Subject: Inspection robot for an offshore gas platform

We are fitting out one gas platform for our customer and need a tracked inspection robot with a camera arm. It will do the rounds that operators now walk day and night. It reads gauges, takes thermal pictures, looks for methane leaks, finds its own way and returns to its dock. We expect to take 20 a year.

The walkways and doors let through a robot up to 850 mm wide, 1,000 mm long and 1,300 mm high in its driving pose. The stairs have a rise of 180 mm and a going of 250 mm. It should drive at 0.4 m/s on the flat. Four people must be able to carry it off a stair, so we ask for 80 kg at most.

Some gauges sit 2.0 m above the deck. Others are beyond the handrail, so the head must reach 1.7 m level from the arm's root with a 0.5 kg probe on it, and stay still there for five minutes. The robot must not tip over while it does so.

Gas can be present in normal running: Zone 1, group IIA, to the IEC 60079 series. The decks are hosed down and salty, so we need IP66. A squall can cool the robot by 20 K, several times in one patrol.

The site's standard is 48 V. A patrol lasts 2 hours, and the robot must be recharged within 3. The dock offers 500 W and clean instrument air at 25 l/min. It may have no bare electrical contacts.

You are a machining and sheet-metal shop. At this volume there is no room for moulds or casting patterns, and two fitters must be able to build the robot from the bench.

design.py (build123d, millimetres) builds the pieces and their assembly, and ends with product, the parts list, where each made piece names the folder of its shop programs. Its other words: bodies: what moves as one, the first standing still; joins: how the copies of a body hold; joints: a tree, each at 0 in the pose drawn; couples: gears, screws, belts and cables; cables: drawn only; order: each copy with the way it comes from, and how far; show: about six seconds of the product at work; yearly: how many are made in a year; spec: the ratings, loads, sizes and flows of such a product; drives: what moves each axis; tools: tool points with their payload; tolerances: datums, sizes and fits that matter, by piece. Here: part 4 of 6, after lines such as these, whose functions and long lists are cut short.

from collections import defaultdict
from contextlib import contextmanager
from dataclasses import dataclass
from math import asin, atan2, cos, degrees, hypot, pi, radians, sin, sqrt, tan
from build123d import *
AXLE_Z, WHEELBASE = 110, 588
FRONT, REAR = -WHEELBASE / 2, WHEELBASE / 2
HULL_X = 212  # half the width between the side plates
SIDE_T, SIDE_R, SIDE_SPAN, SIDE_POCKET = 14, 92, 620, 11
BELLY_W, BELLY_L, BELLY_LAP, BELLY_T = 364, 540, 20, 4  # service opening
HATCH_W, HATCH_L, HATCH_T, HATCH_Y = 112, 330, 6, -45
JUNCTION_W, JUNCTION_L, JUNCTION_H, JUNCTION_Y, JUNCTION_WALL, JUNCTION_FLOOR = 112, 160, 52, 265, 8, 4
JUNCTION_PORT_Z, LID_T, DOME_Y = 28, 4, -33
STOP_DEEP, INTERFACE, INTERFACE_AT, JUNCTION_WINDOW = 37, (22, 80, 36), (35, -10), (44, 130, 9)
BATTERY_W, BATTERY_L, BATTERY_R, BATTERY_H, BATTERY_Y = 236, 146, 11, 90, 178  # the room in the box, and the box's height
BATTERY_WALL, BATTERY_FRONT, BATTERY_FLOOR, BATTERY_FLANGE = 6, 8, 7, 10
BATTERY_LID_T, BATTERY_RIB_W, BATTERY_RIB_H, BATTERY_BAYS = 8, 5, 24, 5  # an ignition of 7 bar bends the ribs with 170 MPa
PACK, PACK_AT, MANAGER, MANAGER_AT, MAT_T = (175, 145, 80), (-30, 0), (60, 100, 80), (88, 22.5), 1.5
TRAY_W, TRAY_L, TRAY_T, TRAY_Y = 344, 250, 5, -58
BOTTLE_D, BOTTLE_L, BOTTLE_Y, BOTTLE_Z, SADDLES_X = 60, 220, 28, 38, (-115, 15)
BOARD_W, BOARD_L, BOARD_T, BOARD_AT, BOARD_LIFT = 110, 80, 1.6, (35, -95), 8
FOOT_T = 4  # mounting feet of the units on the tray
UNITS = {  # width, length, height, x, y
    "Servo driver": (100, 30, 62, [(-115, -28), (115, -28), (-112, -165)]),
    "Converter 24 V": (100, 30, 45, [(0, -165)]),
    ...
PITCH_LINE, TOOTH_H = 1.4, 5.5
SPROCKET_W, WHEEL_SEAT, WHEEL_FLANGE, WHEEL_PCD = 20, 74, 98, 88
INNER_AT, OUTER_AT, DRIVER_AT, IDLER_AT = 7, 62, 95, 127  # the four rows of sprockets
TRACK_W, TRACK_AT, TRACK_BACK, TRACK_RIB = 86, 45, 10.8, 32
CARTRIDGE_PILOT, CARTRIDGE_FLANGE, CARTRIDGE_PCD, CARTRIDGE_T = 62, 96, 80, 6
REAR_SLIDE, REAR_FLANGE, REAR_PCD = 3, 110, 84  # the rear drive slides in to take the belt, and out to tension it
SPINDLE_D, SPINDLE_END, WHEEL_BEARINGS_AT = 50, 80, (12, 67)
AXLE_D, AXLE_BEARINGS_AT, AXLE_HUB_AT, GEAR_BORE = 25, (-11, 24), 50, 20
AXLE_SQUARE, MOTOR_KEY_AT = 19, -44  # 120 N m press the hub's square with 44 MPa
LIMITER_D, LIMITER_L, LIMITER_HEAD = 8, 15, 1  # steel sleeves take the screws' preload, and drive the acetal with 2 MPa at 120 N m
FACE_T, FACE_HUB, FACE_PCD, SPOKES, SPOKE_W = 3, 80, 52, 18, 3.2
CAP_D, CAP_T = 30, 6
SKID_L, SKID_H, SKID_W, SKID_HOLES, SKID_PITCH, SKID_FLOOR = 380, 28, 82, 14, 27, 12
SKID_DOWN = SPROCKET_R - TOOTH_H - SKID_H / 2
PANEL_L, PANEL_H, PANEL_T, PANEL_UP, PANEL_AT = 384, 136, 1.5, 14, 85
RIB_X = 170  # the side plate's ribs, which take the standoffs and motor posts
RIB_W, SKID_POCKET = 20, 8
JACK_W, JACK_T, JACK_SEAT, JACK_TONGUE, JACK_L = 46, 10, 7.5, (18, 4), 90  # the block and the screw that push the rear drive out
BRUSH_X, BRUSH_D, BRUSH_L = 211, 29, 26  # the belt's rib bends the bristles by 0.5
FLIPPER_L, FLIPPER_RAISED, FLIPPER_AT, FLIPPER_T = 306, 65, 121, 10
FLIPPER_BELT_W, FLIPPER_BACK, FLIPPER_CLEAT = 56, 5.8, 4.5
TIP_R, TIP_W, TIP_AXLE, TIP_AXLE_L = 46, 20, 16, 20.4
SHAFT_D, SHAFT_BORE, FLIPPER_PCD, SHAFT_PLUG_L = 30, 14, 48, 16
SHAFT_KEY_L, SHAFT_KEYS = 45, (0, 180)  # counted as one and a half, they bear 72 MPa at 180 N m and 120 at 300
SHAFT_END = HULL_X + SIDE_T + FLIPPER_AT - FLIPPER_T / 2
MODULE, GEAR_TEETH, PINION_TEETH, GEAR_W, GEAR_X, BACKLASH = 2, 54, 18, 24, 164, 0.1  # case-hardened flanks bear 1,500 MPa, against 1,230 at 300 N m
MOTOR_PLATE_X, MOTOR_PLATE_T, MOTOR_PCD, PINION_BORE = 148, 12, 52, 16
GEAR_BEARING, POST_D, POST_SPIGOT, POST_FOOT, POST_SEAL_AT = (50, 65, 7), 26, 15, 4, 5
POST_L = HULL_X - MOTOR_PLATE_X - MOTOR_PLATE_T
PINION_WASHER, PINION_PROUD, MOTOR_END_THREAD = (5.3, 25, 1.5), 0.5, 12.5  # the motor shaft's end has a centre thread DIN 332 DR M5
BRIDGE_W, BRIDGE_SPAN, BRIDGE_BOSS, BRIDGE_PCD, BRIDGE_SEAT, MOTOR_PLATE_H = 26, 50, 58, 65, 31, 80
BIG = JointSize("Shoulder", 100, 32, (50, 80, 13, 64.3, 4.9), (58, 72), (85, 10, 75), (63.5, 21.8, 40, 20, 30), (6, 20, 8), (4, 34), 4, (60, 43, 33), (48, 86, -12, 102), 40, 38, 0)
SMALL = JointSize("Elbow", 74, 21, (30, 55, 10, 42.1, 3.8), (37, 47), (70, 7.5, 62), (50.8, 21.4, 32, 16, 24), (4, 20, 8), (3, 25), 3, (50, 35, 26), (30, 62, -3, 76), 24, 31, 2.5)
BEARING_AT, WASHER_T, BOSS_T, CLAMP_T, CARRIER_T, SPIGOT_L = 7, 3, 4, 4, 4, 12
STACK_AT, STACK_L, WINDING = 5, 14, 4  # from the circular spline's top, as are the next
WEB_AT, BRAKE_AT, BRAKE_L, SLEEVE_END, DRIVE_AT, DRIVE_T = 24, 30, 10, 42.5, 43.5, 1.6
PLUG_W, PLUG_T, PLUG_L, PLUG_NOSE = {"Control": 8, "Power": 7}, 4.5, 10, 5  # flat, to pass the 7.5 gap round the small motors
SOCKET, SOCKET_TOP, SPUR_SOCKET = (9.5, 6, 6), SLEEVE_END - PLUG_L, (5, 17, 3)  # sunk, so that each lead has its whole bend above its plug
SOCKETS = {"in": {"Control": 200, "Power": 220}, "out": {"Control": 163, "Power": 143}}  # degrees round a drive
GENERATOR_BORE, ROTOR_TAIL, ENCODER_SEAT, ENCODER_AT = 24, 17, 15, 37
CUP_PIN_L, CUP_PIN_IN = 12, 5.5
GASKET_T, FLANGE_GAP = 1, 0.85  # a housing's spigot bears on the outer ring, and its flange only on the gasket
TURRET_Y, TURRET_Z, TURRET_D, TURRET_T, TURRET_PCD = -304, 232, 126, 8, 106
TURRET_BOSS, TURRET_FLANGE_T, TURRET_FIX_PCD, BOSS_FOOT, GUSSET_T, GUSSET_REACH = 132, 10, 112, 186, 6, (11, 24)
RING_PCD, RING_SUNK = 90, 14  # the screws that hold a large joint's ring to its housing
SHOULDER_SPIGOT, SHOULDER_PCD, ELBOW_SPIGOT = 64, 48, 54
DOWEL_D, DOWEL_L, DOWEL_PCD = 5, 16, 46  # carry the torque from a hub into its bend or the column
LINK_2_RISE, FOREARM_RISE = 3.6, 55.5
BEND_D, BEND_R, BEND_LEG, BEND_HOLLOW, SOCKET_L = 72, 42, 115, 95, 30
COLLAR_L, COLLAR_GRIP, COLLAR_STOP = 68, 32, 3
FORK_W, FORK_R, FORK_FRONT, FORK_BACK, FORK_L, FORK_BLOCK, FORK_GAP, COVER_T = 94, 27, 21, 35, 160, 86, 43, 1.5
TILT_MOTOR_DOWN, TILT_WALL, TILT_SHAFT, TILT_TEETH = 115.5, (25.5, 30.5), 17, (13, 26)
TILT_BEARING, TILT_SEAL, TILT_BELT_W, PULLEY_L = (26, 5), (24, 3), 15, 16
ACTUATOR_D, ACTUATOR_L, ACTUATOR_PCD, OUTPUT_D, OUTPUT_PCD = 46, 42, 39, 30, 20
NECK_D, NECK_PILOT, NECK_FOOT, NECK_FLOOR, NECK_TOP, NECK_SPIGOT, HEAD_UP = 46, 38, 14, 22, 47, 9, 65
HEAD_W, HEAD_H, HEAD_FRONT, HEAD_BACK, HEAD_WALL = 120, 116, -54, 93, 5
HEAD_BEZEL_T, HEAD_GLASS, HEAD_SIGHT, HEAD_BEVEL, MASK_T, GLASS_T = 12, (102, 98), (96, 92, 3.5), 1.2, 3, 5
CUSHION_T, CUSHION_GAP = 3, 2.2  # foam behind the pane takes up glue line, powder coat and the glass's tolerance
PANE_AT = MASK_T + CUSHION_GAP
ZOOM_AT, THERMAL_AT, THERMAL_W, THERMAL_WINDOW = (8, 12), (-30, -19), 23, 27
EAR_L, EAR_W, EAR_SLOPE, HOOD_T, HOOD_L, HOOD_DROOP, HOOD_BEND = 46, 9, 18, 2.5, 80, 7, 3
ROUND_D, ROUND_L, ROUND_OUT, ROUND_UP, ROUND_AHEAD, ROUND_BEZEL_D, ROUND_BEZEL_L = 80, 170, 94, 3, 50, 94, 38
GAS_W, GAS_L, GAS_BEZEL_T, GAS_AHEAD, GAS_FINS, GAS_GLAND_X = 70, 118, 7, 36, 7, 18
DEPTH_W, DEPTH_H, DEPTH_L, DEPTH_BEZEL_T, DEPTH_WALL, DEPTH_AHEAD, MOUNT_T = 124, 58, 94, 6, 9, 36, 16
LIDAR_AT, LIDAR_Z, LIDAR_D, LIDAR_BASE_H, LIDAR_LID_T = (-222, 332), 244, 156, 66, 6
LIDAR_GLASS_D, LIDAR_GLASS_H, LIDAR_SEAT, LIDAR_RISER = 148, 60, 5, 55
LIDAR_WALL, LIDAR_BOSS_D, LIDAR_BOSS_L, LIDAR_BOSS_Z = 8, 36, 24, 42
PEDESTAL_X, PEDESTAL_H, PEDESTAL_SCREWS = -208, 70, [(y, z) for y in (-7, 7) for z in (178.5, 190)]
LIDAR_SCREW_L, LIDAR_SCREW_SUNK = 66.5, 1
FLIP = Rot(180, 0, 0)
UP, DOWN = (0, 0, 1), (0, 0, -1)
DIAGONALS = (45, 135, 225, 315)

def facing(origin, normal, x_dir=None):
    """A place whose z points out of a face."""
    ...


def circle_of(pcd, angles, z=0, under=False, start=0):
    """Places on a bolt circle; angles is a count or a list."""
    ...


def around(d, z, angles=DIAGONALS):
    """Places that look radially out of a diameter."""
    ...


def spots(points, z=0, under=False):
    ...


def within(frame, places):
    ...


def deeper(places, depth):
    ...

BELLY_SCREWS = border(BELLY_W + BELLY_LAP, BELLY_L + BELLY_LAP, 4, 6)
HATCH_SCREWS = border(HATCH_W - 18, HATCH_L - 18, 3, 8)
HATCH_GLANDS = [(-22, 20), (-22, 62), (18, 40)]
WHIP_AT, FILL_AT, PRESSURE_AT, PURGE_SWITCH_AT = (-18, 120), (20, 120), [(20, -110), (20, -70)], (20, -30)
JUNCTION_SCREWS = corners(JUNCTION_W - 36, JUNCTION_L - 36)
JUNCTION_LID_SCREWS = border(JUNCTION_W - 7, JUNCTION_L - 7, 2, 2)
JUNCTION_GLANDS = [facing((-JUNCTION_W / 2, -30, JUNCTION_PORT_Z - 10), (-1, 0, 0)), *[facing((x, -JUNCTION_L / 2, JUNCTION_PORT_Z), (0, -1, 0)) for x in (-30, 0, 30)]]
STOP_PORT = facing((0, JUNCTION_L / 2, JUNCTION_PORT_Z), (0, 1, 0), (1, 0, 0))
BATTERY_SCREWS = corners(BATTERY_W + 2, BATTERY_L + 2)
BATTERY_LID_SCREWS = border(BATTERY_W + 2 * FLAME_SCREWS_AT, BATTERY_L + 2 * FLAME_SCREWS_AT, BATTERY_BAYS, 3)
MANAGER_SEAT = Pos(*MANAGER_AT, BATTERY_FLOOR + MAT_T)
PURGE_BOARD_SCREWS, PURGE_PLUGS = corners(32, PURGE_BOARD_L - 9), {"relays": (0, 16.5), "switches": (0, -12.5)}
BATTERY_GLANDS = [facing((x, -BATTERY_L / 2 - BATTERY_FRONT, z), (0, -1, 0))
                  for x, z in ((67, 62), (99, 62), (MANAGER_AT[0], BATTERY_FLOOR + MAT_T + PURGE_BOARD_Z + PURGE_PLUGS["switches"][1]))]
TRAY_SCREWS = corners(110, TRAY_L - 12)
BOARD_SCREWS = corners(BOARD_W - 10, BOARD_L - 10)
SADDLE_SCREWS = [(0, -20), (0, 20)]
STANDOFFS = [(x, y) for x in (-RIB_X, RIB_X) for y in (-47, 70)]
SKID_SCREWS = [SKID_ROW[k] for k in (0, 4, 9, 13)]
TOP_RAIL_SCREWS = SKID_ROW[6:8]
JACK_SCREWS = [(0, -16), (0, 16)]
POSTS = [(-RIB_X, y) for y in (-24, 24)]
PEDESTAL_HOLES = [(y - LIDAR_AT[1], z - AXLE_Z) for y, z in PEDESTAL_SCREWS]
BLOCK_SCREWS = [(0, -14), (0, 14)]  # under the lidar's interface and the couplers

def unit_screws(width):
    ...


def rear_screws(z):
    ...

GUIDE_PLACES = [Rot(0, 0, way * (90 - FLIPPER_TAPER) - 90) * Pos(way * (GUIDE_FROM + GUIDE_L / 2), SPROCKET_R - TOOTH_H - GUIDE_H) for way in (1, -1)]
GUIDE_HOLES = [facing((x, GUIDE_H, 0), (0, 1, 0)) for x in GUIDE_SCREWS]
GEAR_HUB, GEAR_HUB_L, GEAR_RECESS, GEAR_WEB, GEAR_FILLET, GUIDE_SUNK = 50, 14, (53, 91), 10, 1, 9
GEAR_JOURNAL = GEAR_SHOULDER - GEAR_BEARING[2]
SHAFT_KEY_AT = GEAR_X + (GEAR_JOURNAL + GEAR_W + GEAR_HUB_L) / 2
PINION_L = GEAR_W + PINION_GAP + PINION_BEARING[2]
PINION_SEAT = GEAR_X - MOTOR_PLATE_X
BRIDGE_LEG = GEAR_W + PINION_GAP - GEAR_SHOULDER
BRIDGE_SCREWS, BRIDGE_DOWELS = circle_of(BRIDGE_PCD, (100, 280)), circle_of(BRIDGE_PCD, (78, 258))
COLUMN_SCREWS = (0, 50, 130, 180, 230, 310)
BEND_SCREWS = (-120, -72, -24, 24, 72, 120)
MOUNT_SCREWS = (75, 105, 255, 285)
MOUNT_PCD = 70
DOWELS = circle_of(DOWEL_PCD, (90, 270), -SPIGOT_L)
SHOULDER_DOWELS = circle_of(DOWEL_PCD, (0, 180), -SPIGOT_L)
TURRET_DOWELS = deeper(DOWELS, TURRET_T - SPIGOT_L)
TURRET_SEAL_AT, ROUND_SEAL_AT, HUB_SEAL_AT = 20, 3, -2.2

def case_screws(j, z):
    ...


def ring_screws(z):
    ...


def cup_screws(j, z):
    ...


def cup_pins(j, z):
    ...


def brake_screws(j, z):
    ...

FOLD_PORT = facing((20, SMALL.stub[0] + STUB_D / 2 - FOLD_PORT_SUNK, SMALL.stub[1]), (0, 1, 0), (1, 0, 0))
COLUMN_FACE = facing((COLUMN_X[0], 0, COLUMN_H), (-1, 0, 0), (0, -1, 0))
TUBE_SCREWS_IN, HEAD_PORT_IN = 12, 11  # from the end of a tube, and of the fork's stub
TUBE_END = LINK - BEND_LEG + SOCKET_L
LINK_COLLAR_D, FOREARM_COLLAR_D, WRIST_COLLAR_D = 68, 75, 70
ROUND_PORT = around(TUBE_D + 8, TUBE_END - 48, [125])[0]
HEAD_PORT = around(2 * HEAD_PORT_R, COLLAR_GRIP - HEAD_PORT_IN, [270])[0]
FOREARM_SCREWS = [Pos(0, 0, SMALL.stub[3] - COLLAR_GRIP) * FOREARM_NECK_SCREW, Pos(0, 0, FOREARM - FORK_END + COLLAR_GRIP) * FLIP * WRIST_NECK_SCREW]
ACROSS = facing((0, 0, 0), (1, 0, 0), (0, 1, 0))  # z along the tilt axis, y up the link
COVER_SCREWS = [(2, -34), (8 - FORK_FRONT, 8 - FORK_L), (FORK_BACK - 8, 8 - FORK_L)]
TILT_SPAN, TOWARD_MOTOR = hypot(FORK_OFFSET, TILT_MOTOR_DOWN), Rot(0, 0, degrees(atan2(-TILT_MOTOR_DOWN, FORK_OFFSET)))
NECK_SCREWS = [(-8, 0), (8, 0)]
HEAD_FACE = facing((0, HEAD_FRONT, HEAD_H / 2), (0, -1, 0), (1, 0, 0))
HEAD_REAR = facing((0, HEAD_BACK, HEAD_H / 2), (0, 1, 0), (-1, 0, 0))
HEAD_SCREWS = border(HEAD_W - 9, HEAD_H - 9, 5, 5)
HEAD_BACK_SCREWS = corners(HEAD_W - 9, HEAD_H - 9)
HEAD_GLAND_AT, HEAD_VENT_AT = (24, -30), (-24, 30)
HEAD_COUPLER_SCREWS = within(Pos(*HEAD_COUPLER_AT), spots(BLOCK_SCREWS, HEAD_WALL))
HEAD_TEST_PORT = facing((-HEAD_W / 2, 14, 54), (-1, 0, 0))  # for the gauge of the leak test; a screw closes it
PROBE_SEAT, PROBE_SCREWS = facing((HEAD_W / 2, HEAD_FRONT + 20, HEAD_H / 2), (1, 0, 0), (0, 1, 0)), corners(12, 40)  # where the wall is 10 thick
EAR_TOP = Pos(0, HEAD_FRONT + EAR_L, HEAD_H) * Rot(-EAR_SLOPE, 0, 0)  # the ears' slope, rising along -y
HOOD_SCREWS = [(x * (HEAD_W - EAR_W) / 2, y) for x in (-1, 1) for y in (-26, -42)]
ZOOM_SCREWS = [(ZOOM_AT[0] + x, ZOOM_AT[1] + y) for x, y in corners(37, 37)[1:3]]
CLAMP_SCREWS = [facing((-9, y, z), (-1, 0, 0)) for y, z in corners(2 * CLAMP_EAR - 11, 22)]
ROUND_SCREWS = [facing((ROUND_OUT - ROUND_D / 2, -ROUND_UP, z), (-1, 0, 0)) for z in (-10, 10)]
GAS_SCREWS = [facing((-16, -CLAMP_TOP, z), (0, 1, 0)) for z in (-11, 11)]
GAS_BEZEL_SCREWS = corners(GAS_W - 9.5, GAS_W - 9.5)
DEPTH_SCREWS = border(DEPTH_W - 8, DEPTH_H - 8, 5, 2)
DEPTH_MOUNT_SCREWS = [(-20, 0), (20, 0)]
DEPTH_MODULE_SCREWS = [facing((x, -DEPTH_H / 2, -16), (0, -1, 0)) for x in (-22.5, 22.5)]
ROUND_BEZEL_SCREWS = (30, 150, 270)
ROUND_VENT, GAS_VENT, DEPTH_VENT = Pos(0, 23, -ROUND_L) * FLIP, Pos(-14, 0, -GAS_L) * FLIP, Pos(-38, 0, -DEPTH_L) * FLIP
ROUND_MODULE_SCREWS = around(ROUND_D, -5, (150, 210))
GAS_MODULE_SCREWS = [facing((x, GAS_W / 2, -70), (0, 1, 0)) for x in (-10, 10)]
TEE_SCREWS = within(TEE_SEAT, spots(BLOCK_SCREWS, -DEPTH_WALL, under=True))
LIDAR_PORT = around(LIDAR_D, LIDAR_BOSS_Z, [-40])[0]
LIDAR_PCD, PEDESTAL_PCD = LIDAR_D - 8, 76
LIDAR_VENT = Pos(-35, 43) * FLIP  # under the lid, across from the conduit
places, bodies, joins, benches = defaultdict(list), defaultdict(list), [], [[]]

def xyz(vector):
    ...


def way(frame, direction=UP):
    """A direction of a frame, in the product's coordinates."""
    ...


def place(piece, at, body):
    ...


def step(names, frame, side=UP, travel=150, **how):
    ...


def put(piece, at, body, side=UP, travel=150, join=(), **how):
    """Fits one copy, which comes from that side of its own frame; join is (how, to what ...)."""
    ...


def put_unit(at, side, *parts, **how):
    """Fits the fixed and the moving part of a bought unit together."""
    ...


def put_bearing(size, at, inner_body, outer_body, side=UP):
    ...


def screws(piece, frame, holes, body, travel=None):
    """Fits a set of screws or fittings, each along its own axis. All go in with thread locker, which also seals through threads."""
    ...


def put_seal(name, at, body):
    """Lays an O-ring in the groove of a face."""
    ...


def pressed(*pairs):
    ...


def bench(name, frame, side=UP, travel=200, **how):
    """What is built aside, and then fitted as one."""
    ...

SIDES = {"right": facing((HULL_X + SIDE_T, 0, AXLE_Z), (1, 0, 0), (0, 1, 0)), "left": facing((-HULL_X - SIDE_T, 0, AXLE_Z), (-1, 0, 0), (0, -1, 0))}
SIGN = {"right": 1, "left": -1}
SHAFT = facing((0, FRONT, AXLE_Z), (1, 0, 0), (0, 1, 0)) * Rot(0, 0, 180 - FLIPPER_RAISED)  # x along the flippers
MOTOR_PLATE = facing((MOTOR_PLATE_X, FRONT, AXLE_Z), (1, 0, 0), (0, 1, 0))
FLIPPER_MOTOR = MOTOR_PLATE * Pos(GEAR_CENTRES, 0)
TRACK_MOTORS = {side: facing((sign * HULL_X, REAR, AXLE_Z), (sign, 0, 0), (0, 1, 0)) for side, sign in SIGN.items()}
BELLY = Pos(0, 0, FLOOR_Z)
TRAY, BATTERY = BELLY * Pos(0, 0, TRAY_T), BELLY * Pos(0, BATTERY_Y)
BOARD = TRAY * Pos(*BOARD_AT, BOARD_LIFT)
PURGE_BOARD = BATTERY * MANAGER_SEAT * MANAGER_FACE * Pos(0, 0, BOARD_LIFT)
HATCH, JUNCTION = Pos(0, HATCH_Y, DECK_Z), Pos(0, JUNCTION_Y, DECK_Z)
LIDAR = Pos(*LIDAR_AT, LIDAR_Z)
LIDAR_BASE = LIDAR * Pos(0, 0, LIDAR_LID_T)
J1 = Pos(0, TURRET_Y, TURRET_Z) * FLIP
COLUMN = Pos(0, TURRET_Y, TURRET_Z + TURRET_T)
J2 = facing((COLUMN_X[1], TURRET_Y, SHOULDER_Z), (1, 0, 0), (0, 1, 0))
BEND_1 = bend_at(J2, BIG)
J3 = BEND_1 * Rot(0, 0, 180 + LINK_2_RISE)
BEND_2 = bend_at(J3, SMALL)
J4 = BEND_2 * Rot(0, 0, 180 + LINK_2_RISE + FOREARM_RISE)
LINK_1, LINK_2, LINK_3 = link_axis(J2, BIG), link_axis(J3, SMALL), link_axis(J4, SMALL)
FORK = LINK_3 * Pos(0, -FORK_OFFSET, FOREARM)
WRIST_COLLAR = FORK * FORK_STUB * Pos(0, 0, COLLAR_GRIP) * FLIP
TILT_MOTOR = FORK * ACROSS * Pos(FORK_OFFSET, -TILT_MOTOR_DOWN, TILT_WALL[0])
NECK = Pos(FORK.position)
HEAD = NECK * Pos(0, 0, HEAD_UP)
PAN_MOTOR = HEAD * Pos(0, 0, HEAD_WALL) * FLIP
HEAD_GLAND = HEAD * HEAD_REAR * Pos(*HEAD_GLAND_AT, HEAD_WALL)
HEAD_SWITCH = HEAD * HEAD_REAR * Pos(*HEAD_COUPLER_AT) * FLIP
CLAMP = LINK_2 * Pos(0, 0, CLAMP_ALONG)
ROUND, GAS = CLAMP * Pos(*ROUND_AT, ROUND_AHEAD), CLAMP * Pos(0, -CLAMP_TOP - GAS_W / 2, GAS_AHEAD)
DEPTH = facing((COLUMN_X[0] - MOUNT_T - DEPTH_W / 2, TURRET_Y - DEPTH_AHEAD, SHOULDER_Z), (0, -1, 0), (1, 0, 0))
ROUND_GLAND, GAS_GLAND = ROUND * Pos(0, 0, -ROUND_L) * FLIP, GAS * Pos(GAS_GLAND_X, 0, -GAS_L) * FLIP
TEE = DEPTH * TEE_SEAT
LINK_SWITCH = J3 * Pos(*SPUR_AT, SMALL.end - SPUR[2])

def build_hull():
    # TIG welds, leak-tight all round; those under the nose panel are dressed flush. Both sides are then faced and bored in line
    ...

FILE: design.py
def build_flipper_drive():
    """Motor, gears and posts go in as one, which the posts' spigots locate in the side plate."""
    gear_at, bridge_at = SHAFT * Pos(0, 0, GEAR_X), FLIPPER_MOTOR * Pos(0, 0, MOTOR_PLATE_T)
    in_mesh = Rot(0, 0, 180 + 180 / PINION_TEETH - (180 - FLIPPER_RAISED) * GEAR_TEETH / PINION_TEETH)
    with bench("flipper drive", Pos(), path=[[-SIDE_T - 2, 0, 0], [-34, 0, -6], [0, 110, 0], [0, 0, -200]]):
        plate = put("Motor plate", MOTOR_PLATE, "hull")
        inner, outer = put_bearing("Bearing 6810", gear_at * Pos(0, 0, GEAR_JOURNAL), "flippers", "hull")
        for at in within(SIDES["right"], spots(POSTS, -SIDE_T - POST_L)):
            put("Motor post", at, "hull")
            screws("Sunk screw M8x30", at, [Pos(0, 0, -MOTOR_PLATE_T) * FLIP], "hull")
            put("Post O-ring", at * Pos(0, 0, POST_L + POST_SEAL_AT), "hull", travel=20)
        motor = [place("Flipper gear motor", FLIPPER_MOTOR, "hull"), place("Flipper gear motor output", FLIPPER_MOTOR * in_mesh, "flipper pinion")]
        step(motor, FLIPPER_MOTOR, DOWN)
        screws("Sunk screw M5x20", FLIPPER_MOTOR, circle_of(MOTOR_PCD, DIAGONALS, MOTOR_PLATE_T), "hull")
        pinion_at = FLIPPER_MOTOR * in_mesh * Pos(0, 0, PINION_SEAT)
        put("Flipper pinion", pinion_at, "flipper pinion")  # slides over its key and is clamped on the shoulder, so that no press goes through the gearhead
        put("Pinion washer", pinion_at * Pos(0, 0, PINION_L), "flipper pinion", travel=20)
        screws("Button screw M5x12", pinion_at, [Pos(0, 0, PINION_L + PINION_WASHER[2])], "flipper pinion")
        gear = put("Flipper gear", gear_at, "flippers")  # the press backs the inner ring through the plate
        screws("Set screw M6x10", gear_at, around(GEAR_HUB, GEAR_W + GEAR_HUB_L / 2, [-45]), "flippers")
        pins = screws("Dowel pin", bridge_at, deeper(BRIDGE_DOWELS, DOWEL_L / 2), "hull", 80)
        with bench("pinion bridge", bridge_at):
            bridge = put("Pinion bridge", bridge_at, "hull")
            _, outboard = put_bearing("Bearing 6906", bridge_at * Pos(0, 0, BRIDGE_LEG), "flipper pinion", "hull", DOWN)
        screws("Cap screw M6x40", bridge_at, deeper(BRIDGE_SCREWS, -BRIDGE_SEAT), "hull")
    pressed((outer, plate), (inner, gear), (outboard, bridge), *[(pin, plate) for pin in pins])
    screws("Hub cap", SIDES["right"], spots(POSTS), "hull", 30)
    screws("Sunk screw M8x30", SIDES["right"], spots(POSTS, CAP_T), "hull")
    with bench("flipper shaft", SHAFT, travel=700):
        put("Flipper shaft", SHAFT, "flippers")
        screws("Shaft plug", SHAFT, [end * Pos(0, 0, SHAFT_END - SHAFT_PLUG_L - 0.5) for end in (Pos(), FLIP)], "flippers", 30)
        screws("Key 8x7x45", SHAFT, around(SHAFT_D - 8, SHAFT_KEY_AT, SHAFT_KEYS), "flippers", 30)


def put_sprocket(at, body):
    with bench(f"sprocket {len(places['Sprocket']) + 1}", at, travel=150):
        wheel = put("Sprocket", at, body)
        pressed(*[(sleeve, wheel) for sleeve in screws("Compression limiter", at, circle_of(WHEEL_PCD, 6, LIMITER_L), body, 30)])
    return wheel


def put_inner_sprocket(axle, body):
    put_sprocket(axle * Pos(0, 0, INNER_AT + SPROCKET_W) * FLIP, body)
    screws("Cap screw M5x25", axle, circle_of(WHEEL_PCD, 6, INNER_AT + 5, under=True), body)


def put_face(face, at, body):
    put(face, at, body)
    screws("Button screw M5x12", at, circle_of(FACE_PCD, 6, FACE_T, start=30), body)


def build_track(side):
    frame, sign = SIDES[side], SIGN[side]
    rear, front = frame * Pos(sign * REAR, 0), frame * Pos(sign * FRONT, 0)
    flipper = facing(front.position, (sign, 0, 0), way(SHAFT, (1, 0, 0)))
    driven, idle = f"{side} rear wheel", f"{side} front wheel"

    motor = [place("Track gear motor", TRACK_MOTORS[side], "hull"), place("Track gear motor output", rear * Pos(0, 0, -SIDE_T), driven)]
    step(motor, Pos(), path=[[-sign * 50, 0, 0], [0, -100, 0], [0, 0, -200]])
    put_seal("Rear drive", rear, "hull")
    with bench(f"{side} rear axle", rear):
        housing = put("Axle housing", rear, "hull")
        with bench(f"{side} axle", rear, DOWN):
            axle = put("Rear axle", rear, driven)
            first = put_bearing("Bearing 6205", rear * Pos(0, 0, AXLE_BEARINGS_AT[0]), driven, "hull")
        put("Axle spacer", rear * Pos(0, 0, AXLE_BEARINGS_AT[0] + 15), driven)
        second = put_bearing("Bearing 6205", rear * Pos(0, 0, AXLE_BEARINGS_AT[1]), driven, "hull")
        put("Axle seal", rear * Pos(0, 0, AXLE_BEARINGS_AT[1] + 22.5) * FLIP, "hull", DOWN, join=("press", housing))
        put("Seal sleeve", rear * Pos(0, 0, AXLE_BEARINGS_AT[1] + 15), driven)  # with sealant in its bore
        put("Key 6x6x40", rear * around(GEAR_BORE - 7, MOTOR_KEY_AT, [0])[0], driven)
    pressed((first[0], axle), (second[0], axle))
    screws("Sealing sunk screw M5x30", rear, rear_screws(CARTRIDGE_T), "hull")
    jack, push = frame * Pos(sign * RIB_X, 0), facing((0, 0, CARTRIDGE_T / 2), (-sign, 0, 0))
    with bench(f"{side} tensioner", frame):
        put("Tension block", jack, "hull")
        screws("Jam nut", jack, deeper([push], -RIB_W / 2), "hull", 20)
        screws(f"Jack screw M6x{JACK_L}", rear, deeper([push], -REAR_FLANGE / 2 - JACK_L), "hull")
    screws("Cap screw M6x14", jack, spots(JACK_SCREWS, JACK_SEAT), "hull")
    with bench(driven, rear):
        put("Rear hub", rear, driven)
        put_inner_sprocket(rear, driven)
    put("Hub cap", rear * Pos(0, 0, OUTER_AT + SPROCKET_W), driven)
    screws("Sunk screw M8x20", rear, [Pos(0, 0, OUTER_AT + SPROCKET_W + CAP_T)], driven)

    put_seal("Cartridge", front, "hull")
    with bench(f"{side} spindle", front):
        spindle = put("Spindle", front, "hull")
        first = put_bearing("Bearing 6806", front * Pos(0, 0, -SIDE_T), "flippers", "hull", DOWN)
        put("Shaft seal", front * Pos(0, 0, SPINDLE_END - 8) * FLIP, "hull", DOWN, join=("press", spindle))
        second = put_bearing("Bearing 6806", front * Pos(0, 0, SPINDLE_END - 7), "flippers", "hull")
    pressed((first[1], spindle), (second[1], spindle))
    screws("Sealing sunk screw M5x16", front, circle_of(CARTRIDGE_PCD, 6, CARTRIDGE_T), "hull")
    with bench(idle, front):
        hub = put("Front hub", front, idle)
        for z, towards in zip(WHEEL_BEARINGS_AT, (DOWN, UP)):
            _, outer = put_bearing("Bearing 6810", front * Pos(0, 0, z), "hull", idle, towards)
            pressed((outer, hub))
        put_inner_sprocket(front, idle)
    clip = place("Circlip", front * Pos(0, 0, WHEEL_BEARINGS_AT[1] + 7), "hull")
    step([clip], front)
    joins.append([clip, spindle, "snap"])

    for rail, at, holes in (("Skid rail", frame * Pos(0, -SKID_DOWN), SKID_SCREWS), ("Top rail", frame * Pos(0, SKID_DOWN), TOP_RAIL_SCREWS)):
        put(rail, at, "hull")
        screws("Large washer", at, spots(holes, SKID_FLOOR), "hull", SKID_W + 20)
        screws("Cap screw M6x20", at, spots(holes, SKID_FLOOR + 1.6), "hull", SKID_W + 20)
    put("Earthing brush", frame * Pos(sign * BRUSH_X, -SKID_DOWN), "hull")  # in a bare thread, with contact grease
    # with the rear drive slid in, the endless belt goes on from the side, and the outer sprockets shut its rib in;
    # the jack screw then tensions it, and the drive's six screws are tightened through the wheel before its face goes on
    belt = put("Main belt", facing((sign * (HULL_X + SIDE_T + TRACK_AT), FRONT, AXLE_Z), (1, 0, 0), (0, 1, 0)), "hull", (0, 0, sign))
    rear_wheel = put_sprocket(rear * Pos(0, 0, OUTER_AT), driven)
    screws("Cap screw M5x25", rear, circle_of(WHEEL_PCD, 6, OUTER_AT + SPROCKET_W - 5), driven)
    put_face("Rear wheel face", rear * Pos(0, 0, OUTER_AT + SPROCKET_W), driven)
    front_wheel = put_sprocket(front * Pos(0, 0, OUTER_AT), idle)
    put("Wheel spacer", front * Pos(0, 0, OUTER_AT + SPROCKET_W), idle)
    driver = put_sprocket(front * Pos(0, 0, DRIVER_AT), idle)
    screws("Cap screw M5x55", front, circle_of(WHEEL_PCD, 6, DRIVER_AT + SPROCKET_W - 5), idle)
    screws("Panel standoff", frame, spots(STANDOFFS), "hull", 120)
    put("Side panel", frame * Pos(0, 0, PANEL_AT), "hull")
    screws("Button screw M5x10", frame, spots(STANDOFFS, PANEL_AT + PANEL_T), "hull")

    plate_at, tips = flipper * Pos(0, 0, FLIPPER_AT), []
    with bench(f"{side} flipper", flipper):
        put("Flipper hub", flipper, "flippers")
        put("Flipper plate", plate_at, "flippers")
        screws("Sunk screw M6x20", plate_at, circle_of(FLIPPER_PCD, 6, FLIPPER_T / 2, start=30), "flippers")
        for guide in within(plate_at, GUIDE_PLACES):
            put("Belt guide", guide, "flippers", (0, 1, 0))
            screws("Cap screw M4x20", guide, deeper(GUIDE_HOLES, GUIDE_SUNK), "flippers")
        halves = {"outer": plate_at * Pos(FLIPPER_L, 0, FLIPPER_T / 2), "inner": plate_at * Pos(FLIPPER_L, 0, -FLIPPER_T / 2) * FLIP}
        for half, at in halves.items():
            tips.append((f"{side} {half} tip wheel", put("Tip wheel", at * Pos(0, 0, 0.5), f"{side} {half} tip wheel")))
            put("Tip axle", at, "flippers")
        screws("Button screw M8x60", halves["inner"], [Pos(0, 0, TIP_AXLE_L)], "flippers")
        screws("Lock nut", halves["outer"], [Pos(0, 0, TIP_AXLE_L)], "flippers", 20)
        put("Idler stub", flipper, "flippers")
    band = put("Flipper belt", SHAFT * Pos(0, 0, sign * (HULL_X + SIDE_T + FLIPPER_AT)), "flippers", in_place="wound")
    idler = f"{side} idler"
    with bench(idler, front):
        wheel = put("Idler sprocket", front * Pos(0, 0, IDLER_AT), idler)
        for z, towards in ((IDLER_AT, DOWN), (IDLER_AT + SPROCKET_W - 7, UP)):
            _, outer = put_bearing("Bearing 6805", front * Pos(0, 0, z), "flippers", idler, towards)
            pressed((outer, wheel))
        put_face("Flipper wheel face", front * Pos(0, 0, IDLER_AT + SPROCKET_W), idler)
    put("Hub cap", front * Pos(0, 0, IDLER_AT + SPROCKET_W), "flippers")
    screws("Sunk screw M8x50", front, [Pos(0, 0, IDLER_AT + SPROCKET_W + CAP_T)], "flippers")

    for name, on, at in ((driven, "hull", rear), (idle, "hull", front), (idler, "flippers", front * Pos(0, 0, IDLER_AT)), *[(body, "flippers", halves[body.split()[1]]) for body, _ in tips]):
        joints.append({"name": name, "type": "hinge", "on": on, "moves": name, "at": xyz(at.position), "axis": [1, 0, 0]})
    couples.append({"follows": idle, "drive": driven, "between": [front_wheel, rear_wheel], "belt": belt})
    couples.extend({"follows": body, "drive": idle, "between": [tip, driver], "belt": band} for body, tip in tips)
    couples.append({"follows": idler, "drive": tips[0][0], "between": [wheel, tips[0][1]], "belt": band})
    drives.append({"joint": driven, "by": motor, "rated": 60, "peak": 120, "speed": 300, "brake": True})  # 0.5 m/s


def put_board(piece, at, holes):
    screws("Board standoff", at, spots(holes, -BOARD_LIFT), "hull", 20)
    put(piece, at, "hull")
    screws("Button screw M3x6", at, spots(holes, BOARD_T), "hull")


def build_belly():
    with bench("belly", Pos(), DOWN):
        put("Belly plate", BELLY, "hull")
        with bench("battery box", BATTERY):
            put("Battery box", BATTERY, "hull")
            screws("Gland", BATTERY, BATTERY_GLANDS, "hull", 20)
        screws("Sealing button screw M5x10", BATTERY, spots(BATTERY_SCREWS, -BELLY_T, under=True), "hull")
        put("Battery mat", BATTERY * Pos(0, 0, BATTERY_FLOOR), "hull")
        put("Battery pack", BATTERY * Pos(*PACK_AT, BATTERY_FLOOR + MAT_T), "hull")
        with bench("protection unit", BATTERY):
            put("Protection unit", BATTERY * MANAGER_SEAT, "hull")
            put_board("Purge board", PURGE_BOARD, PURGE_BOARD_SCREWS)
        put("Battery mat", BATTERY * Pos(0, 0, BATTERY_H - MAT_T), "hull")
        put("Battery lid", BATTERY * Pos(0, 0, BATTERY_H), "hull")
        screws("Cap screw M5x16", BATTERY, spots(BATTERY_LID_SCREWS, BATTERY_H + BATTERY_LID_T), "hull", 40)
        put("Tray", BELLY, "hull")
        screws("Sealing button screw M4x8", BELLY * Pos(0, TRAY_Y), spots(TRAY_SCREWS, -BELLY_T, under=True), "hull")
        for name, (width, _, height, centres) in UNITS.items():
            for at in within(TRAY, spots(centres)):
                put(name, at, "hull")
                screws("Button screw M4x8", at, spots(unit_screws(width), FOOT_T), "hull", height + 10)
        put_board("Power board", BOARD, BOARD_SCREWS)
        clips = []
        for x in SADDLES_X:
            clips.append(put("Bottle clip", TRAY * Pos(x, BOTTLE_Y), "hull"))
            screws("Button screw M4x8", TRAY * Pos(x, BOTTLE_Y), spots(SADDLE_SCREWS, FOOT_T), "hull", 70)
        put("Gas bottle", TRAY * facing((SADDLES_X[0] - 30, BOTTLE_Y, BOTTLE_Z), (1, 0, 0), UP), "hull", DOWN, 250, join=("clamp", *clips))
        put_seal("Belly", BELLY, "hull")
    screws("Sealing button screw M5x10", BELLY, spots(BELLY_SCREWS, -BELLY_T, under=True), "hull")


def build_joint(name, j, frame, output, case, turns):
    """A joint drive, from its output bearing to its cap. The housing lies in frame and the hub in output; case and turns are their bodies."""
    size, rotor, first = j.name, f"{name} rotor", name == "turret"
    ring = put("Turret ring" if first else f"{size} ring", frame, case)
    put(f"{size} seal", frame * Pos(0, 0, 2), case, join=("press", ring))
    put_bearing(f"{size} crossed roller", frame * Pos(0, 0, BEARING_AT), turns, case)
    put(f"{size} gasket", frame * Pos(0, 0, j.ring - GASKET_T), case)
    put(f"{name.title()} housing", frame, case)
    if j is BIG:
        screws("Sealing cap screw M3x25", frame, ring_screws(RING_SUNK), case, 50)
    hub = put("Turret hub" if first else f"{size} hub", output, turns, DOWN)
    sleeve = put(f"{size} cable sleeve", output, turns, join=("glue", hub))
    if not first:
        put(f"{size} hub O-ring", output * Pos(0, 0, HUB_SEAL_AT), turns, DOWN, 30)
    for at in within(output, deeper({"turret": TURRET_DOWELS, "shoulder": SHOULDER_DOWELS}.get(name, DOWELS), DOWEL_L / 2)):
        put("Dowel pin", at, turns, DOWN, 30, join=("press", hub))
    pressed(*[(pin, hub) for pin in screws(f"{size} cup pin", output, cup_pins(j, j.washer - CUP_PIN_IN), turns, 120)])
    put(f"{size} bearing washer", output, turns)
    cup = put(f"{size} flexspline", output, turns)
    put(f"{size} cup clamp", output, turns)
    screws("Alloy screw M{}x{}".format(*j.cup_screws), output, cup_screws(j, j.boss + BOSS_T + CLAMP_T), turns, 100)
    put(f"{size} circular spline", frame, case)
    with bench(rotor, frame):
        shaft = put(f"{size} rotor shaft", frame, rotor)
        generator = put(f"{size} wave generator", frame, rotor, DOWN, join=("glue", shaft))  # a D-bore, with retaining compound
        magnets = put(f"{size} motor rotor", frame * Pos(0, 0, j.top + STACK_AT - 2), rotor, join=("glue", shaft))
        _, nose = put_bearing("Bearing 6701", frame * Pos(0, 0, j.seat), turns, rotor, DOWN)
        tail, _ = put_bearing("Bearing 6803", frame * Pos(0, 0, j.top + WEB_AT), rotor, case)
    with bench(f"{name} stator", frame):
        carrier = put(f"{size} motor carrier", frame, case)
        stack = put(f"{size} motor stator", frame * Pos(0, 0, j.top + STACK_AT), case, DOWN, join=("glue", carrier))
    pressed((nose, shaft), (tail, shaft))
    screws("Alloy screw M4x20" if j is BIG else "Alloy screw M3x40", frame, case_screws(j, j.top + CARRIER_T), case, 120)
    put_unit(frame * Pos(0, 0, j.top + BRAKE_AT), UP, (f"{size} brake", case), (f"{size} brake disc", rotor))
    back = frame * Pos(0, 0, j.top + BRAKE_AT + BRAKE_L)
    put("Motor encoder ring", frame * Pos(0, 0, j.top + ENCODER_AT), rotor, join=("glue", shaft))
    put("Output encoder ring", back * Pos(0, 0, 0.5), turns, join=("glue", sleeve))
    drive = put(f"{size} servo drive", back, case)
    for lead in PLUG_W:  # all from the cap's side: one pair comes up the sleeve, the other from the stub through the gap round the motor
        angles = [SOCKETS[pair][lead] for pair in (["out"] if first else SOCKETS)]
        pressed(*[(end, drive) for end in screws(f"{lead} plug", frame, circle_of(2 * j.loop, angles, j.top + SOCKET_TOP), case, 50)])
    if first:
        screws("Cap screw M3x20", frame, brake_screws(j, j.top + DRIVE_AT + DRIVE_T), case)
    else:
        screws(f"{size} cap pillar", frame, brake_screws(j, j.top + DRIVE_AT + DRIVE_T), case, 50)
        with bench(f"{name} cap", frame):
            cap = put(f"{size} cap", frame * Pos(0, 0, j.end), case)
            if name == "fold":
                put("Link coupler", LINK_SWITCH, case, DOWN, 30, join=("glue", cap))  # heat-conducting adhesive
            put(f"{size} O-ring", frame * Pos(0, 0, j.end - 2.5), case, DOWN, 20)
        screws("Sealing sunk screw M3x8", frame, brake_screws(j, j.end + 3), case)
    joints.append({"name": rotor, "type": "hinge", "on": case, "moves": rotor, "at": xyz((frame * Pos(0, 0, j.top)).position), "axis": way(frame)})
    couples.append({"follows": rotor, "drive": name, "ratio": -160 if first else 160, "between": [generator, cup], "unit": True})
    rated, peak = (78, 220) if j is BIG else (47, 120)
    drives.append({"joint": name, "by": [stack, magnets], "rated": rated, "peak": peak, "speed": {"shoulder": 20, "fold": 25}.get(name, 30), "brake": True})


def put_collar(kind, at, body, stub, side=UP):
    d, length = {"Link": (LINK_COLLAR_D, 12), "Forearm": (FOREARM_COLLAR_D, 16), "Wrist": (WRIST_COLLAR_D, 12)}[kind]
    return put(f"{kind} collar", at, body, side, join=("glue", stub)), lambda z: screws(f"Sunk screw M4x{length}", at, around(d, z), body)


def build_link(axis, j, body, pipe, housing, kind="Link"):
    """Collar and tube on a housing's stub. The bond carries the load; the screws, of which the tube's wall takes 3.5 turns, clock and secure it."""
    sleeve, fasten = put_collar(kind, axis * Pos(0, 0, j.stub[3] - COLLAR_GRIP), body, housing)
    fasten(COLLAR_GRIP - 13)
    if pipe == "Middle tube":
        with bench("middle tube", axis):
            pipe = put(pipe, axis, body, join=("glue", sleeve))
            put("Cable boss", axis * ROUND_PORT, body, join=("weld", pipe))
    else:
        pipe = put(pipe, axis, body, join=("glue", sleeve))
    fasten(COLLAR_GRIP + COLLAR_STOP + TUBE_SCREWS_IN)
    return pipe


def put_bend(at, axis, body, pipe):
    put("Bend", at, body, (1, 0, 0), join=("glue", pipe))
    screws("Sunk screw M4x8", axis, around(BEND_D - 2, TUBE_END - TUBE_SCREWS_IN), body)


def build_head():
    face = HEAD * HEAD_FACE
    with bench("head", HEAD):
        put("Head box", HEAD, "head")
        pan = put_unit(PAN_MOTOR, DOWN, ("Pan actuator", "head"), ("Pan actuator output", "neck"), path=[[0, 0, 15], [0, 150, 0]])
        screws("Sealing sunk screw M3x10", HEAD, circle_of(ACTUATOR_PCD, DIAGONALS, under=True), "head")
        put("Neck flange", NECK, "neck", DOWN)
        screws("Cap screw M3x12", NECK, circle_of(OUTPUT_PCD, 4, NECK_TOP + NECK_SPIGOT, under=True), "neck")
        put_seal("Head front", face, "head")
        with bench("head front", face):
            bezel = put("Head bezel", face, "head")
            pane = put("Head window", face * Pos(0, 0, PANE_AT), "head", DOWN, join=("glue", bezel))
            put("Thermal window", face * Pos(*THERMAL_AT, PANE_AT), "head", DOWN, join=("glue", pane))
            put("Window cushion", face * Pos(0, 0, PANE_AT - CUSHION_T), "head", DOWN)
            with bench("head cameras", face, DOWN):
                mask = put("Head mask", face, "head")
                put("Zoom camera", face, "head", DOWN)
                screws("Sunk screw M3x8", face, spots(ZOOM_SCREWS, MASK_T), "head")
                put("Thermal camera", face * Pos(*THERMAL_AT), "head", DOWN, join=("glue", mask))
        screws("Black screw M3x12", face, spots(HEAD_SCREWS, HEAD_BEZEL_T / 2), "head")
        put_seal("Head back", HEAD * HEAD_REAR, "head")
        with bench("head back", HEAD * HEAD_REAR):
            put("Head back", HEAD * HEAD_REAR, "head")
            put("Head coupler", HEAD_SWITCH, "head")
            screws("Sealing sunk screw M3x10", HEAD * HEAD_REAR, HEAD_COUPLER_SCREWS, "head")
        screws("Sunk screw M3x10", HEAD * HEAD_REAR, spots(HEAD_BACK_SCREWS, HEAD_WALL), "head")
        put("Conduit fitting", HEAD_GLAND, "head")
        put("Relief valve", HEAD * HEAD_REAR * Pos(*HEAD_VENT_AT, HEAD_WALL), "head")
        screws("Sealing button screw M3x8", HEAD, [HEAD_TEST_PORT], "head")
        screws("Button screw M3x6", HEAD * PROBE_SEAT, spots(PROBE_SCREWS), "head")  # they keep the threads clean until the probe's bracket goes on
        put("Hood", HEAD * EAR_TOP, "head")
        screws("Button screw M3x6", HEAD * EAR_TOP, spots(HOOD_SCREWS, HOOD_T), "head")
    screws("Sunk screw M3x10", NECK, around(NECK_D + 4, NECK_TOP + NECK_SPIGOT / 2), "neck")
    drives.append({"joint": "pan", "by": pan, "rated": 5, "peak": 11, "speed": 60, "brake": True})

def build_wrist(sleeve):
    across, tilting = FORK * ACROSS, NECK * ACROSS
    with bench("wrist", FORK):
        fork = put("Fork", FORK, "link 3", join=("glue", sleeve))  # the bond also seals the stub, round the port for the head's conduit
        motor = put_unit(TILT_MOTOR, DOWN, ("Tilt actuator", "link 3"), ("Tilt actuator output", "tilt pulley"))
        screws("Button screw M3x8", TILT_MOTOR, circle_of(ACTUATOR_PCD, DIAGONALS, TILT_WALL[1] - TILT_WALL[0] - 2), "link 3")
        for turn in (Pos(), FLIP):
            put("Tilt seal", across * turn * Pos(0, 0, FORK_GAP / 2 + 0.5), "link 3", join=("press", fork))
        rings = [put_bearing("Bearing 6803", across * turn * Pos(0, 0, TILT_WALL[1] - TILT_BEARING[1]), "neck", "link 3") for turn in (Pos(), FLIP)]
        put("Tilt barrel", tilting, "neck", (0, 1, 0))
        shaft = put("Tilt shaft", tilting, "neck", DOWN)
        pressed(*[(outer, fork) for _, outer in rings])
        put("Neck", NECK, "neck")
        screws("Cap screw M5x25", NECK, spots(NECK_SCREWS, NECK_FLOOR), "neck", 80)
        large = put("Tilt pulley", tilting * Pos(0, 0, TILT_WALL[1]), "neck", join=("glue", shaft))  # D-bores, with retaining compound
        small = put("Motor pulley", TILT_MOTOR * Pos(0, 0, TILT_WALL[1] - TILT_WALL[0]), "tilt pulley", join=("glue", motor[1]))
        belt = put("Tilt belt", across * Pos(0, 0, TILT_WALL[1] + 0.8) * TOWARD_MOTOR, "link 3")
        put("Cheek cover", across * Pos(0, 0, FORK_W / 2), "link 3")  # both on flange sealant
        put("Cheek cover", across * Pos(0, 0, -FORK_W / 2 - COVER_T), "link 3", DOWN)
        screws("Sealing button screw M3x8", across, spots(COVER_SCREWS, FORK_W / 2 + COVER_T) + spots(COVER_SCREWS, -FORK_W / 2 - COVER_T, under=True), "link 3")
    joints.append({"name": "tilt pulley", "type": "hinge", "on": "link 3", "moves": "tilt pulley", "at": xyz(TILT_MOTOR.position), "axis": [1, 0, 0]})
    couples.append({"follows": "tilt pulley", "drive": "tilt", "between": [small, large], "belt": belt})
    drives.append({"joint": "tilt", "by": motor, "rated": 9.8, "peak": 20, "speed": 45, "brake": True})


def build_link_sensors():
    with bench("link sensors", CLAMP, (1, 0, 0)):
        clamp = put("Sensor clamp", CLAMP, "link 2")
        put("Round barrel", ROUND, "link 2", (1, 0, 0))
        screws("Cap screw M5x20", CLAMP, deeper(ROUND_SCREWS, -15), "link 2", 60)
        put("Round camera", ROUND, "link 2")
        screws("Sealing sunk screw M3x10", ROUND, ROUND_MODULE_SCREWS, "link 2")
        put("Round O-ring", ROUND * Pos(0, 0, ROUND_SEAL_AT), "link 2", travel=30)
        with bench("round bezel", ROUND):
            bezel = put("Round bezel", ROUND, "link 2")
            put("Round window", ROUND * Pos(0, 0, 26 - GLASS_T), "link 2", DOWN, join=("glue", bezel))
        screws("Sealing sunk screw M3x12", ROUND, around(ROUND_BEZEL_D, 7, ROUND_BEZEL_SCREWS), "link 2")
        put("Gas box", GAS, "link 2", (0, -1, 0))
        screws("Cap screw M4x12", CLAMP, deeper(GAS_SCREWS, -8), "link 2")
        put("Gas detector", GAS, "link 2")
        screws("Sealing sunk screw M3x10", GAS, GAS_MODULE_SCREWS, "link 2")
        put_seal("Gas box", GAS, "link 2")
        with bench("gas bezel", GAS):
            bezel = put("Gas bezel", GAS, "link 2")
            put("Gas window", GAS, "link 2", DOWN, join=("glue", bezel))
        screws("Sunk screw M3x12", GAS, spots(GAS_BEZEL_SCREWS, GAS_BEZEL_T), "link 2")
        put("Conduit fitting", ROUND_GLAND, "link 2")
        put("Long conduit fitting", GAS_GLAND, "link 2")
        screws("Relief valve", Pos(), [ROUND * ROUND_VENT, GAS * GAS_VENT], "link 2", 20)
    strap = put("Clamp strap", CLAMP, "link 2", (-1, 0, 0))
    screws("Cap screw M4x16", CLAMP, deeper(CLAMP_SCREWS, 0.5), "link 2")
    return clamp, strap


def build_arm():
    hub_screws = around(BEND_D, -SPIGOT_L / 2, BEND_SCREWS)
    with bench("arm", J2, path=[[30, 0, 0], [0, 0, 400]]):
        build_joint("shoulder", BIG, J2, J2, "link 1", "turret")
        put_bend(BEND_1, LINK_1, "link 1", build_link(LINK_1, BIG, "link 1", "Lower tube", "Shoulder housing-1"))
        with bench("link 2", J3, travel=300):
            build_joint("fold", SMALL, J3, BEND_1, "link 2", "link 1")
            pipe = build_link(LINK_2, SMALL, "link 2", "Middle tube", "Fold housing-1")
            put_bend(BEND_2, LINK_2, "link 2", pipe)
            screws("Conduit fitting", Pos(), [J3 * FOLD_PORT, LINK_2 * ROUND_PORT], "link 2", 20)
            with bench("link 3", J4):
                build_joint("elbow", SMALL, J4, BEND_2, "link 3", "link 2")
                forearm = build_link(LINK_3, SMALL, "link 3", "Forearm tube", "Elbow housing-1", "Forearm")
                sleeve, fasten = put_collar("Wrist", WRIST_COLLAR, "link 3", forearm, DOWN)
                fasten(COLLAR_GRIP + COLLAR_STOP + TUBE_SCREWS_IN)
                screws("Cap screw M4x10", LINK_3, FOREARM_SCREWS, "link 3")
                build_wrist(sleeve)
                fasten(COLLAR_GRIP - 13)
                put("Conduit fitting", WRIST_COLLAR * HEAD_PORT, "link 3")
                build_head()
            screws("Sealing sunk screw M4x16", BEND_2, hub_screws, "link 2")
            joins.extend([half, pipe, "clamp"] for half in build_link_sensors())
        screws("Sealing sunk screw M4x16", BEND_1, hub_screws, "link 1")
    screws("Cap screw M6x25", COLUMN * COLUMN_FACE, circle_of(SHOULDER_PCD, 8, -7, start=22.5), "turret")


def build_turret():
    with bench("turret drive", J1, DOWN):
        build_joint("turret", BIG, J1, J1, "hull", "turret")
        put("Turret O-ring", J1 * Pos(0, 0, TURRET_SEAL_AT), "hull")
    screws("Cap screw M6x14", J1, circle_of(TURRET_FIX_PCD, 6, 6.5, under=True, start=30), "hull", 40)
    put("Column", COLUMN, "turret")  # on flange sealant, as are both faces of the camera mount
    screws("Black screw M5x10", COLUMN, circle_of(TURRET_PCD, COLUMN_SCREWS, TURRET_T - 5), "turret")


def build_depth_camera():
    mount = COLUMN * COLUMN_FACE
    with bench("depth camera", mount, path=[[-10, 0, 0], [0, -200, 0]]):
        put("Depth box", DEPTH, "turret")
        put("Relief valve", DEPTH * DEPTH_VENT, "turret")
        put("Trunk coupler", TEE, "turret", (0, -1, 0))
        put("Depth camera", DEPTH, "turret")
        screws("Sealing sunk screw M3x12", DEPTH, DEPTH_MODULE_SCREWS + TEE_SCREWS, "turret")
        put_seal("Depth box", DEPTH, "turret")
        with bench("depth bezel", DEPTH):
            bezel = put("Depth bezel", DEPTH, "turret")
            put("Depth window", DEPTH, "turret", DOWN, join=("glue", bezel))
        screws("Sunk screw M3x12", DEPTH, spots(DEPTH_SCREWS, DEPTH_BEZEL_T), "turret")
        put("Camera mount", mount, "turret", DOWN)
        screws("Sunk screw M5x25", mount, spots(DEPTH_MOUNT_SCREWS, under=True), "turret")
    screws("Cap screw M4x20", mount, circle_of(MOUNT_PCD, MOUNT_SCREWS, MOUNT_T - 4), "turret")


def build_deck():
    """Hatch and lid get their fittings on the bench, and their leads and hose through the opening, before they are laid down."""
    with bench("hatch", HATCH):
        put("Deck hatch", HATCH, "hull")
        put_seal("Hatch", HATCH * FLIP, "hull")
        for piece, points in (("Gland", HATCH_GLANDS), ("Pressure switch", PRESSURE_AT), ("Purge switch", [PURGE_SWITCH_AT]), ("Fill valve", [FILL_AT]), ("Whip antenna", [WHIP_AT])):
            screws(piece, HATCH, spots(points, HATCH_T), "hull", 40)
    screws("Sealing cap screw M4x10", HATCH, spots(HATCH_SCREWS, HATCH_T), "hull")
    with bench("wiring chamber", JUNCTION):
        put("Junction box", JUNCTION, "hull")
        put("Lidar interface", JUNCTION * Pos(*INTERFACE_AT, JUNCTION_FLOOR), "hull")
        screws("Sunk screw M3x8", JUNCTION * Pos(*INTERFACE_AT), spots(BLOCK_SCREWS, under=True), "hull")
        put_seal("Junction", JUNCTION * FLIP, "hull")
    screws("Button screw M4x8", JUNCTION, spots(JUNCTION_SCREWS, JUNCTION_FLOOR), "hull", 70)
    screws("Conduit fitting", JUNCTION, JUNCTION_GLANDS[:1], "hull", 20)
    screws("Gland", JUNCTION, JUNCTION_GLANDS[1:], "hull", 20)
    put("Stop button", JUNCTION * STOP_PORT, "hull")
    put("Stop button nut", JUNCTION * STOP_PORT, "hull", path=[[0, -35, 0], [0, 0, 100]])
    with bench("chamber lid", JUNCTION):
        put("Junction lid", JUNCTION * Pos(0, 0, JUNCTION_H), "hull")
        put_seal("Junction", JUNCTION * Pos(0, 0, JUNCTION_H) * FLIP, "hull")
        put("Dome antenna", JUNCTION * Pos(0, DOME_Y, JUNCTION_H + LID_T), "hull")
    screws("Cap screw M3x10", JUNCTION, spots(JUNCTION_LID_SCREWS, JUNCTION_H + LID_T), "hull")


def build_lidar():
    pedestal, glass_z = Pos(PEDESTAL_X, LIDAR_AT[1], LIDAR_Z), LIDAR_BASE_H - LIDAR_SEAT
    with bench("lidar", LIDAR):
        put("Lidar lid", LIDAR, "hull")
        put("Relief valve", LIDAR * LIDAR_VENT, "hull")
        put_seal("Lidar", LIDAR_BASE, "hull")
        put("Lidar riser", LIDAR_BASE, "hull")
        put("Lidar", LIDAR_BASE * Pos(0, 0, LIDAR_RISER), "hull")
        screws("Lidar screw", LIDAR, deeper([FLIP], LIDAR_SCREW_SUNK), "hull", 80)
        put("Lidar pedestal", pedestal, "hull", DOWN)
        screws("Cap screw M4x10", pedestal, circle_of(PEDESTAL_PCD, 3, -4, under=True), "hull")
        with bench("lidar base", LIDAR):
            base = put("Lidar base", LIDAR_BASE, "hull")
            put("Lidar boss", LIDAR_BASE * LIDAR_PORT, "hull", join=("weld", base))
        screws("Sunk screw M3x12", LIDAR, circle_of(LIDAR_PCD, 6, under=True, start=30), "hull")
        put("Conduit fitting", LIDAR_BASE * LIDAR_PORT * Pos(0, 0, LIDAR_BOSS_L), "hull")
        glass = put("Lidar glass", LIDAR_BASE * Pos(0, 0, glass_z), "hull", join=("glue", base))
        put("Lidar cap", LIDAR_BASE * Pos(0, 0, glass_z + LIDAR_GLASS_H - LIDAR_SEAT), "hull", join=("glue", glass))
    screws("Sunk screw M5x20", SIDES["left"], spots(PEDESTAL_HOLES), "hull")


ELBOW_OPEN, HEAD_TILTED = LINK_2_RISE + FOREARM_RISE, 90 - FOREARM_RISE
FLIPPERS_DOWN = -FLIPPER_RAISED - int(degrees(asin((AXLE_Z - TIP_R - TOOTH_H - FLIPPER_BACK - FLIPPER_CLEAT) / FLIPPER_L)))  # the tips' cleats meet the deck
joints = [{"name": name, "type": "hinge", "on": on, "moves": moves, "at": xyz(frame.position), "axis": way(frame), "range": limits} for name, on, moves, frame, limits in (
    ("flippers", "hull", "flippers", SHAFT * FLIP, [-90 - FLIPPER_RAISED, 180 - FLIPPER_RAISED]),
    ("turret", "hull", "turret", J1, [-170, 170]),
    ("shoulder", "turret", "link 1", J2, [0, 180]),
    ("fold", "link 1", "link 2", J3, [0, 170]),  # from the stowed pose, where the elbow lies just over the shoulder
    ("elbow", "link 2", "link 3", J4, [-ELBOW_OPEN, 170 - ELBOW_OPEN]),
    ("tilt", "link 3", "neck", NECK * ACROSS, [-90 - HEAD_TILTED, 90 - HEAD_TILTED]),
    ("pan", "neck", "head", HEAD, [-170, 170]))]
for joint, first in zip(joints[1:], ({"shoulder": 60}, {"flippers": FLIPPERS_DOWN, "fold": 90}, {"shoulder": 30}, {"fold": 30})):  # the stowed arm lifts before it swings through
    joint["after"] = first
joints.append({"name": "flipper pinion", "type": "hinge", "on": "hull", "moves": "flipper pinion", "at": xyz(FLIPPER_MOTOR.position), "axis": [1, 0, 0]})
couples = [{"follows": "flipper pinion", "drive": "flippers", "ratio": GEAR_TEETH / PINION_TEETH, "between": ["Flipper pinion-1", "Flipper gear-1"]}]
drives = [{"joint": "flippers", "by": ["Flipper gear motor-1", "Flipper gear motor output-1"], "rated": 180, "peak": 300, "speed": 15, "brake": True}]

build_hull()
build_flipper_drive()
build_lidar()
for track in SIDES:
    build_track(track)
build_belly()
build_turret()
build_deck()
build_arm()
build_depth_camera()


# ================================================================ cables
TRUNK, SIGNAL, LEAD, MOTOR_CABLE, FILL_HOSE, OUTDOOR, LIDAR_CONDUIT, CONDUIT = 5, 4, 3, 7, 5, 8.5, 11.5, 13  # diameters
TRUNK_D, TRUNK_OFF, SLEEVE_SIDE = {"Control": 5, "Power": 4}, {"Control": 2.2, "Power": -2.5}, 120  # the trunk's two leads lie side by side in a sleeve, off its axis toward that angle
HEAD_LOOP = (155, 200, 830), (135, 265, 960)  # corners of the head's conduit, with slack for the ends of pan and tilt together


def position(station):
    return station.position if isinstance(station, Location) else Vector(station)
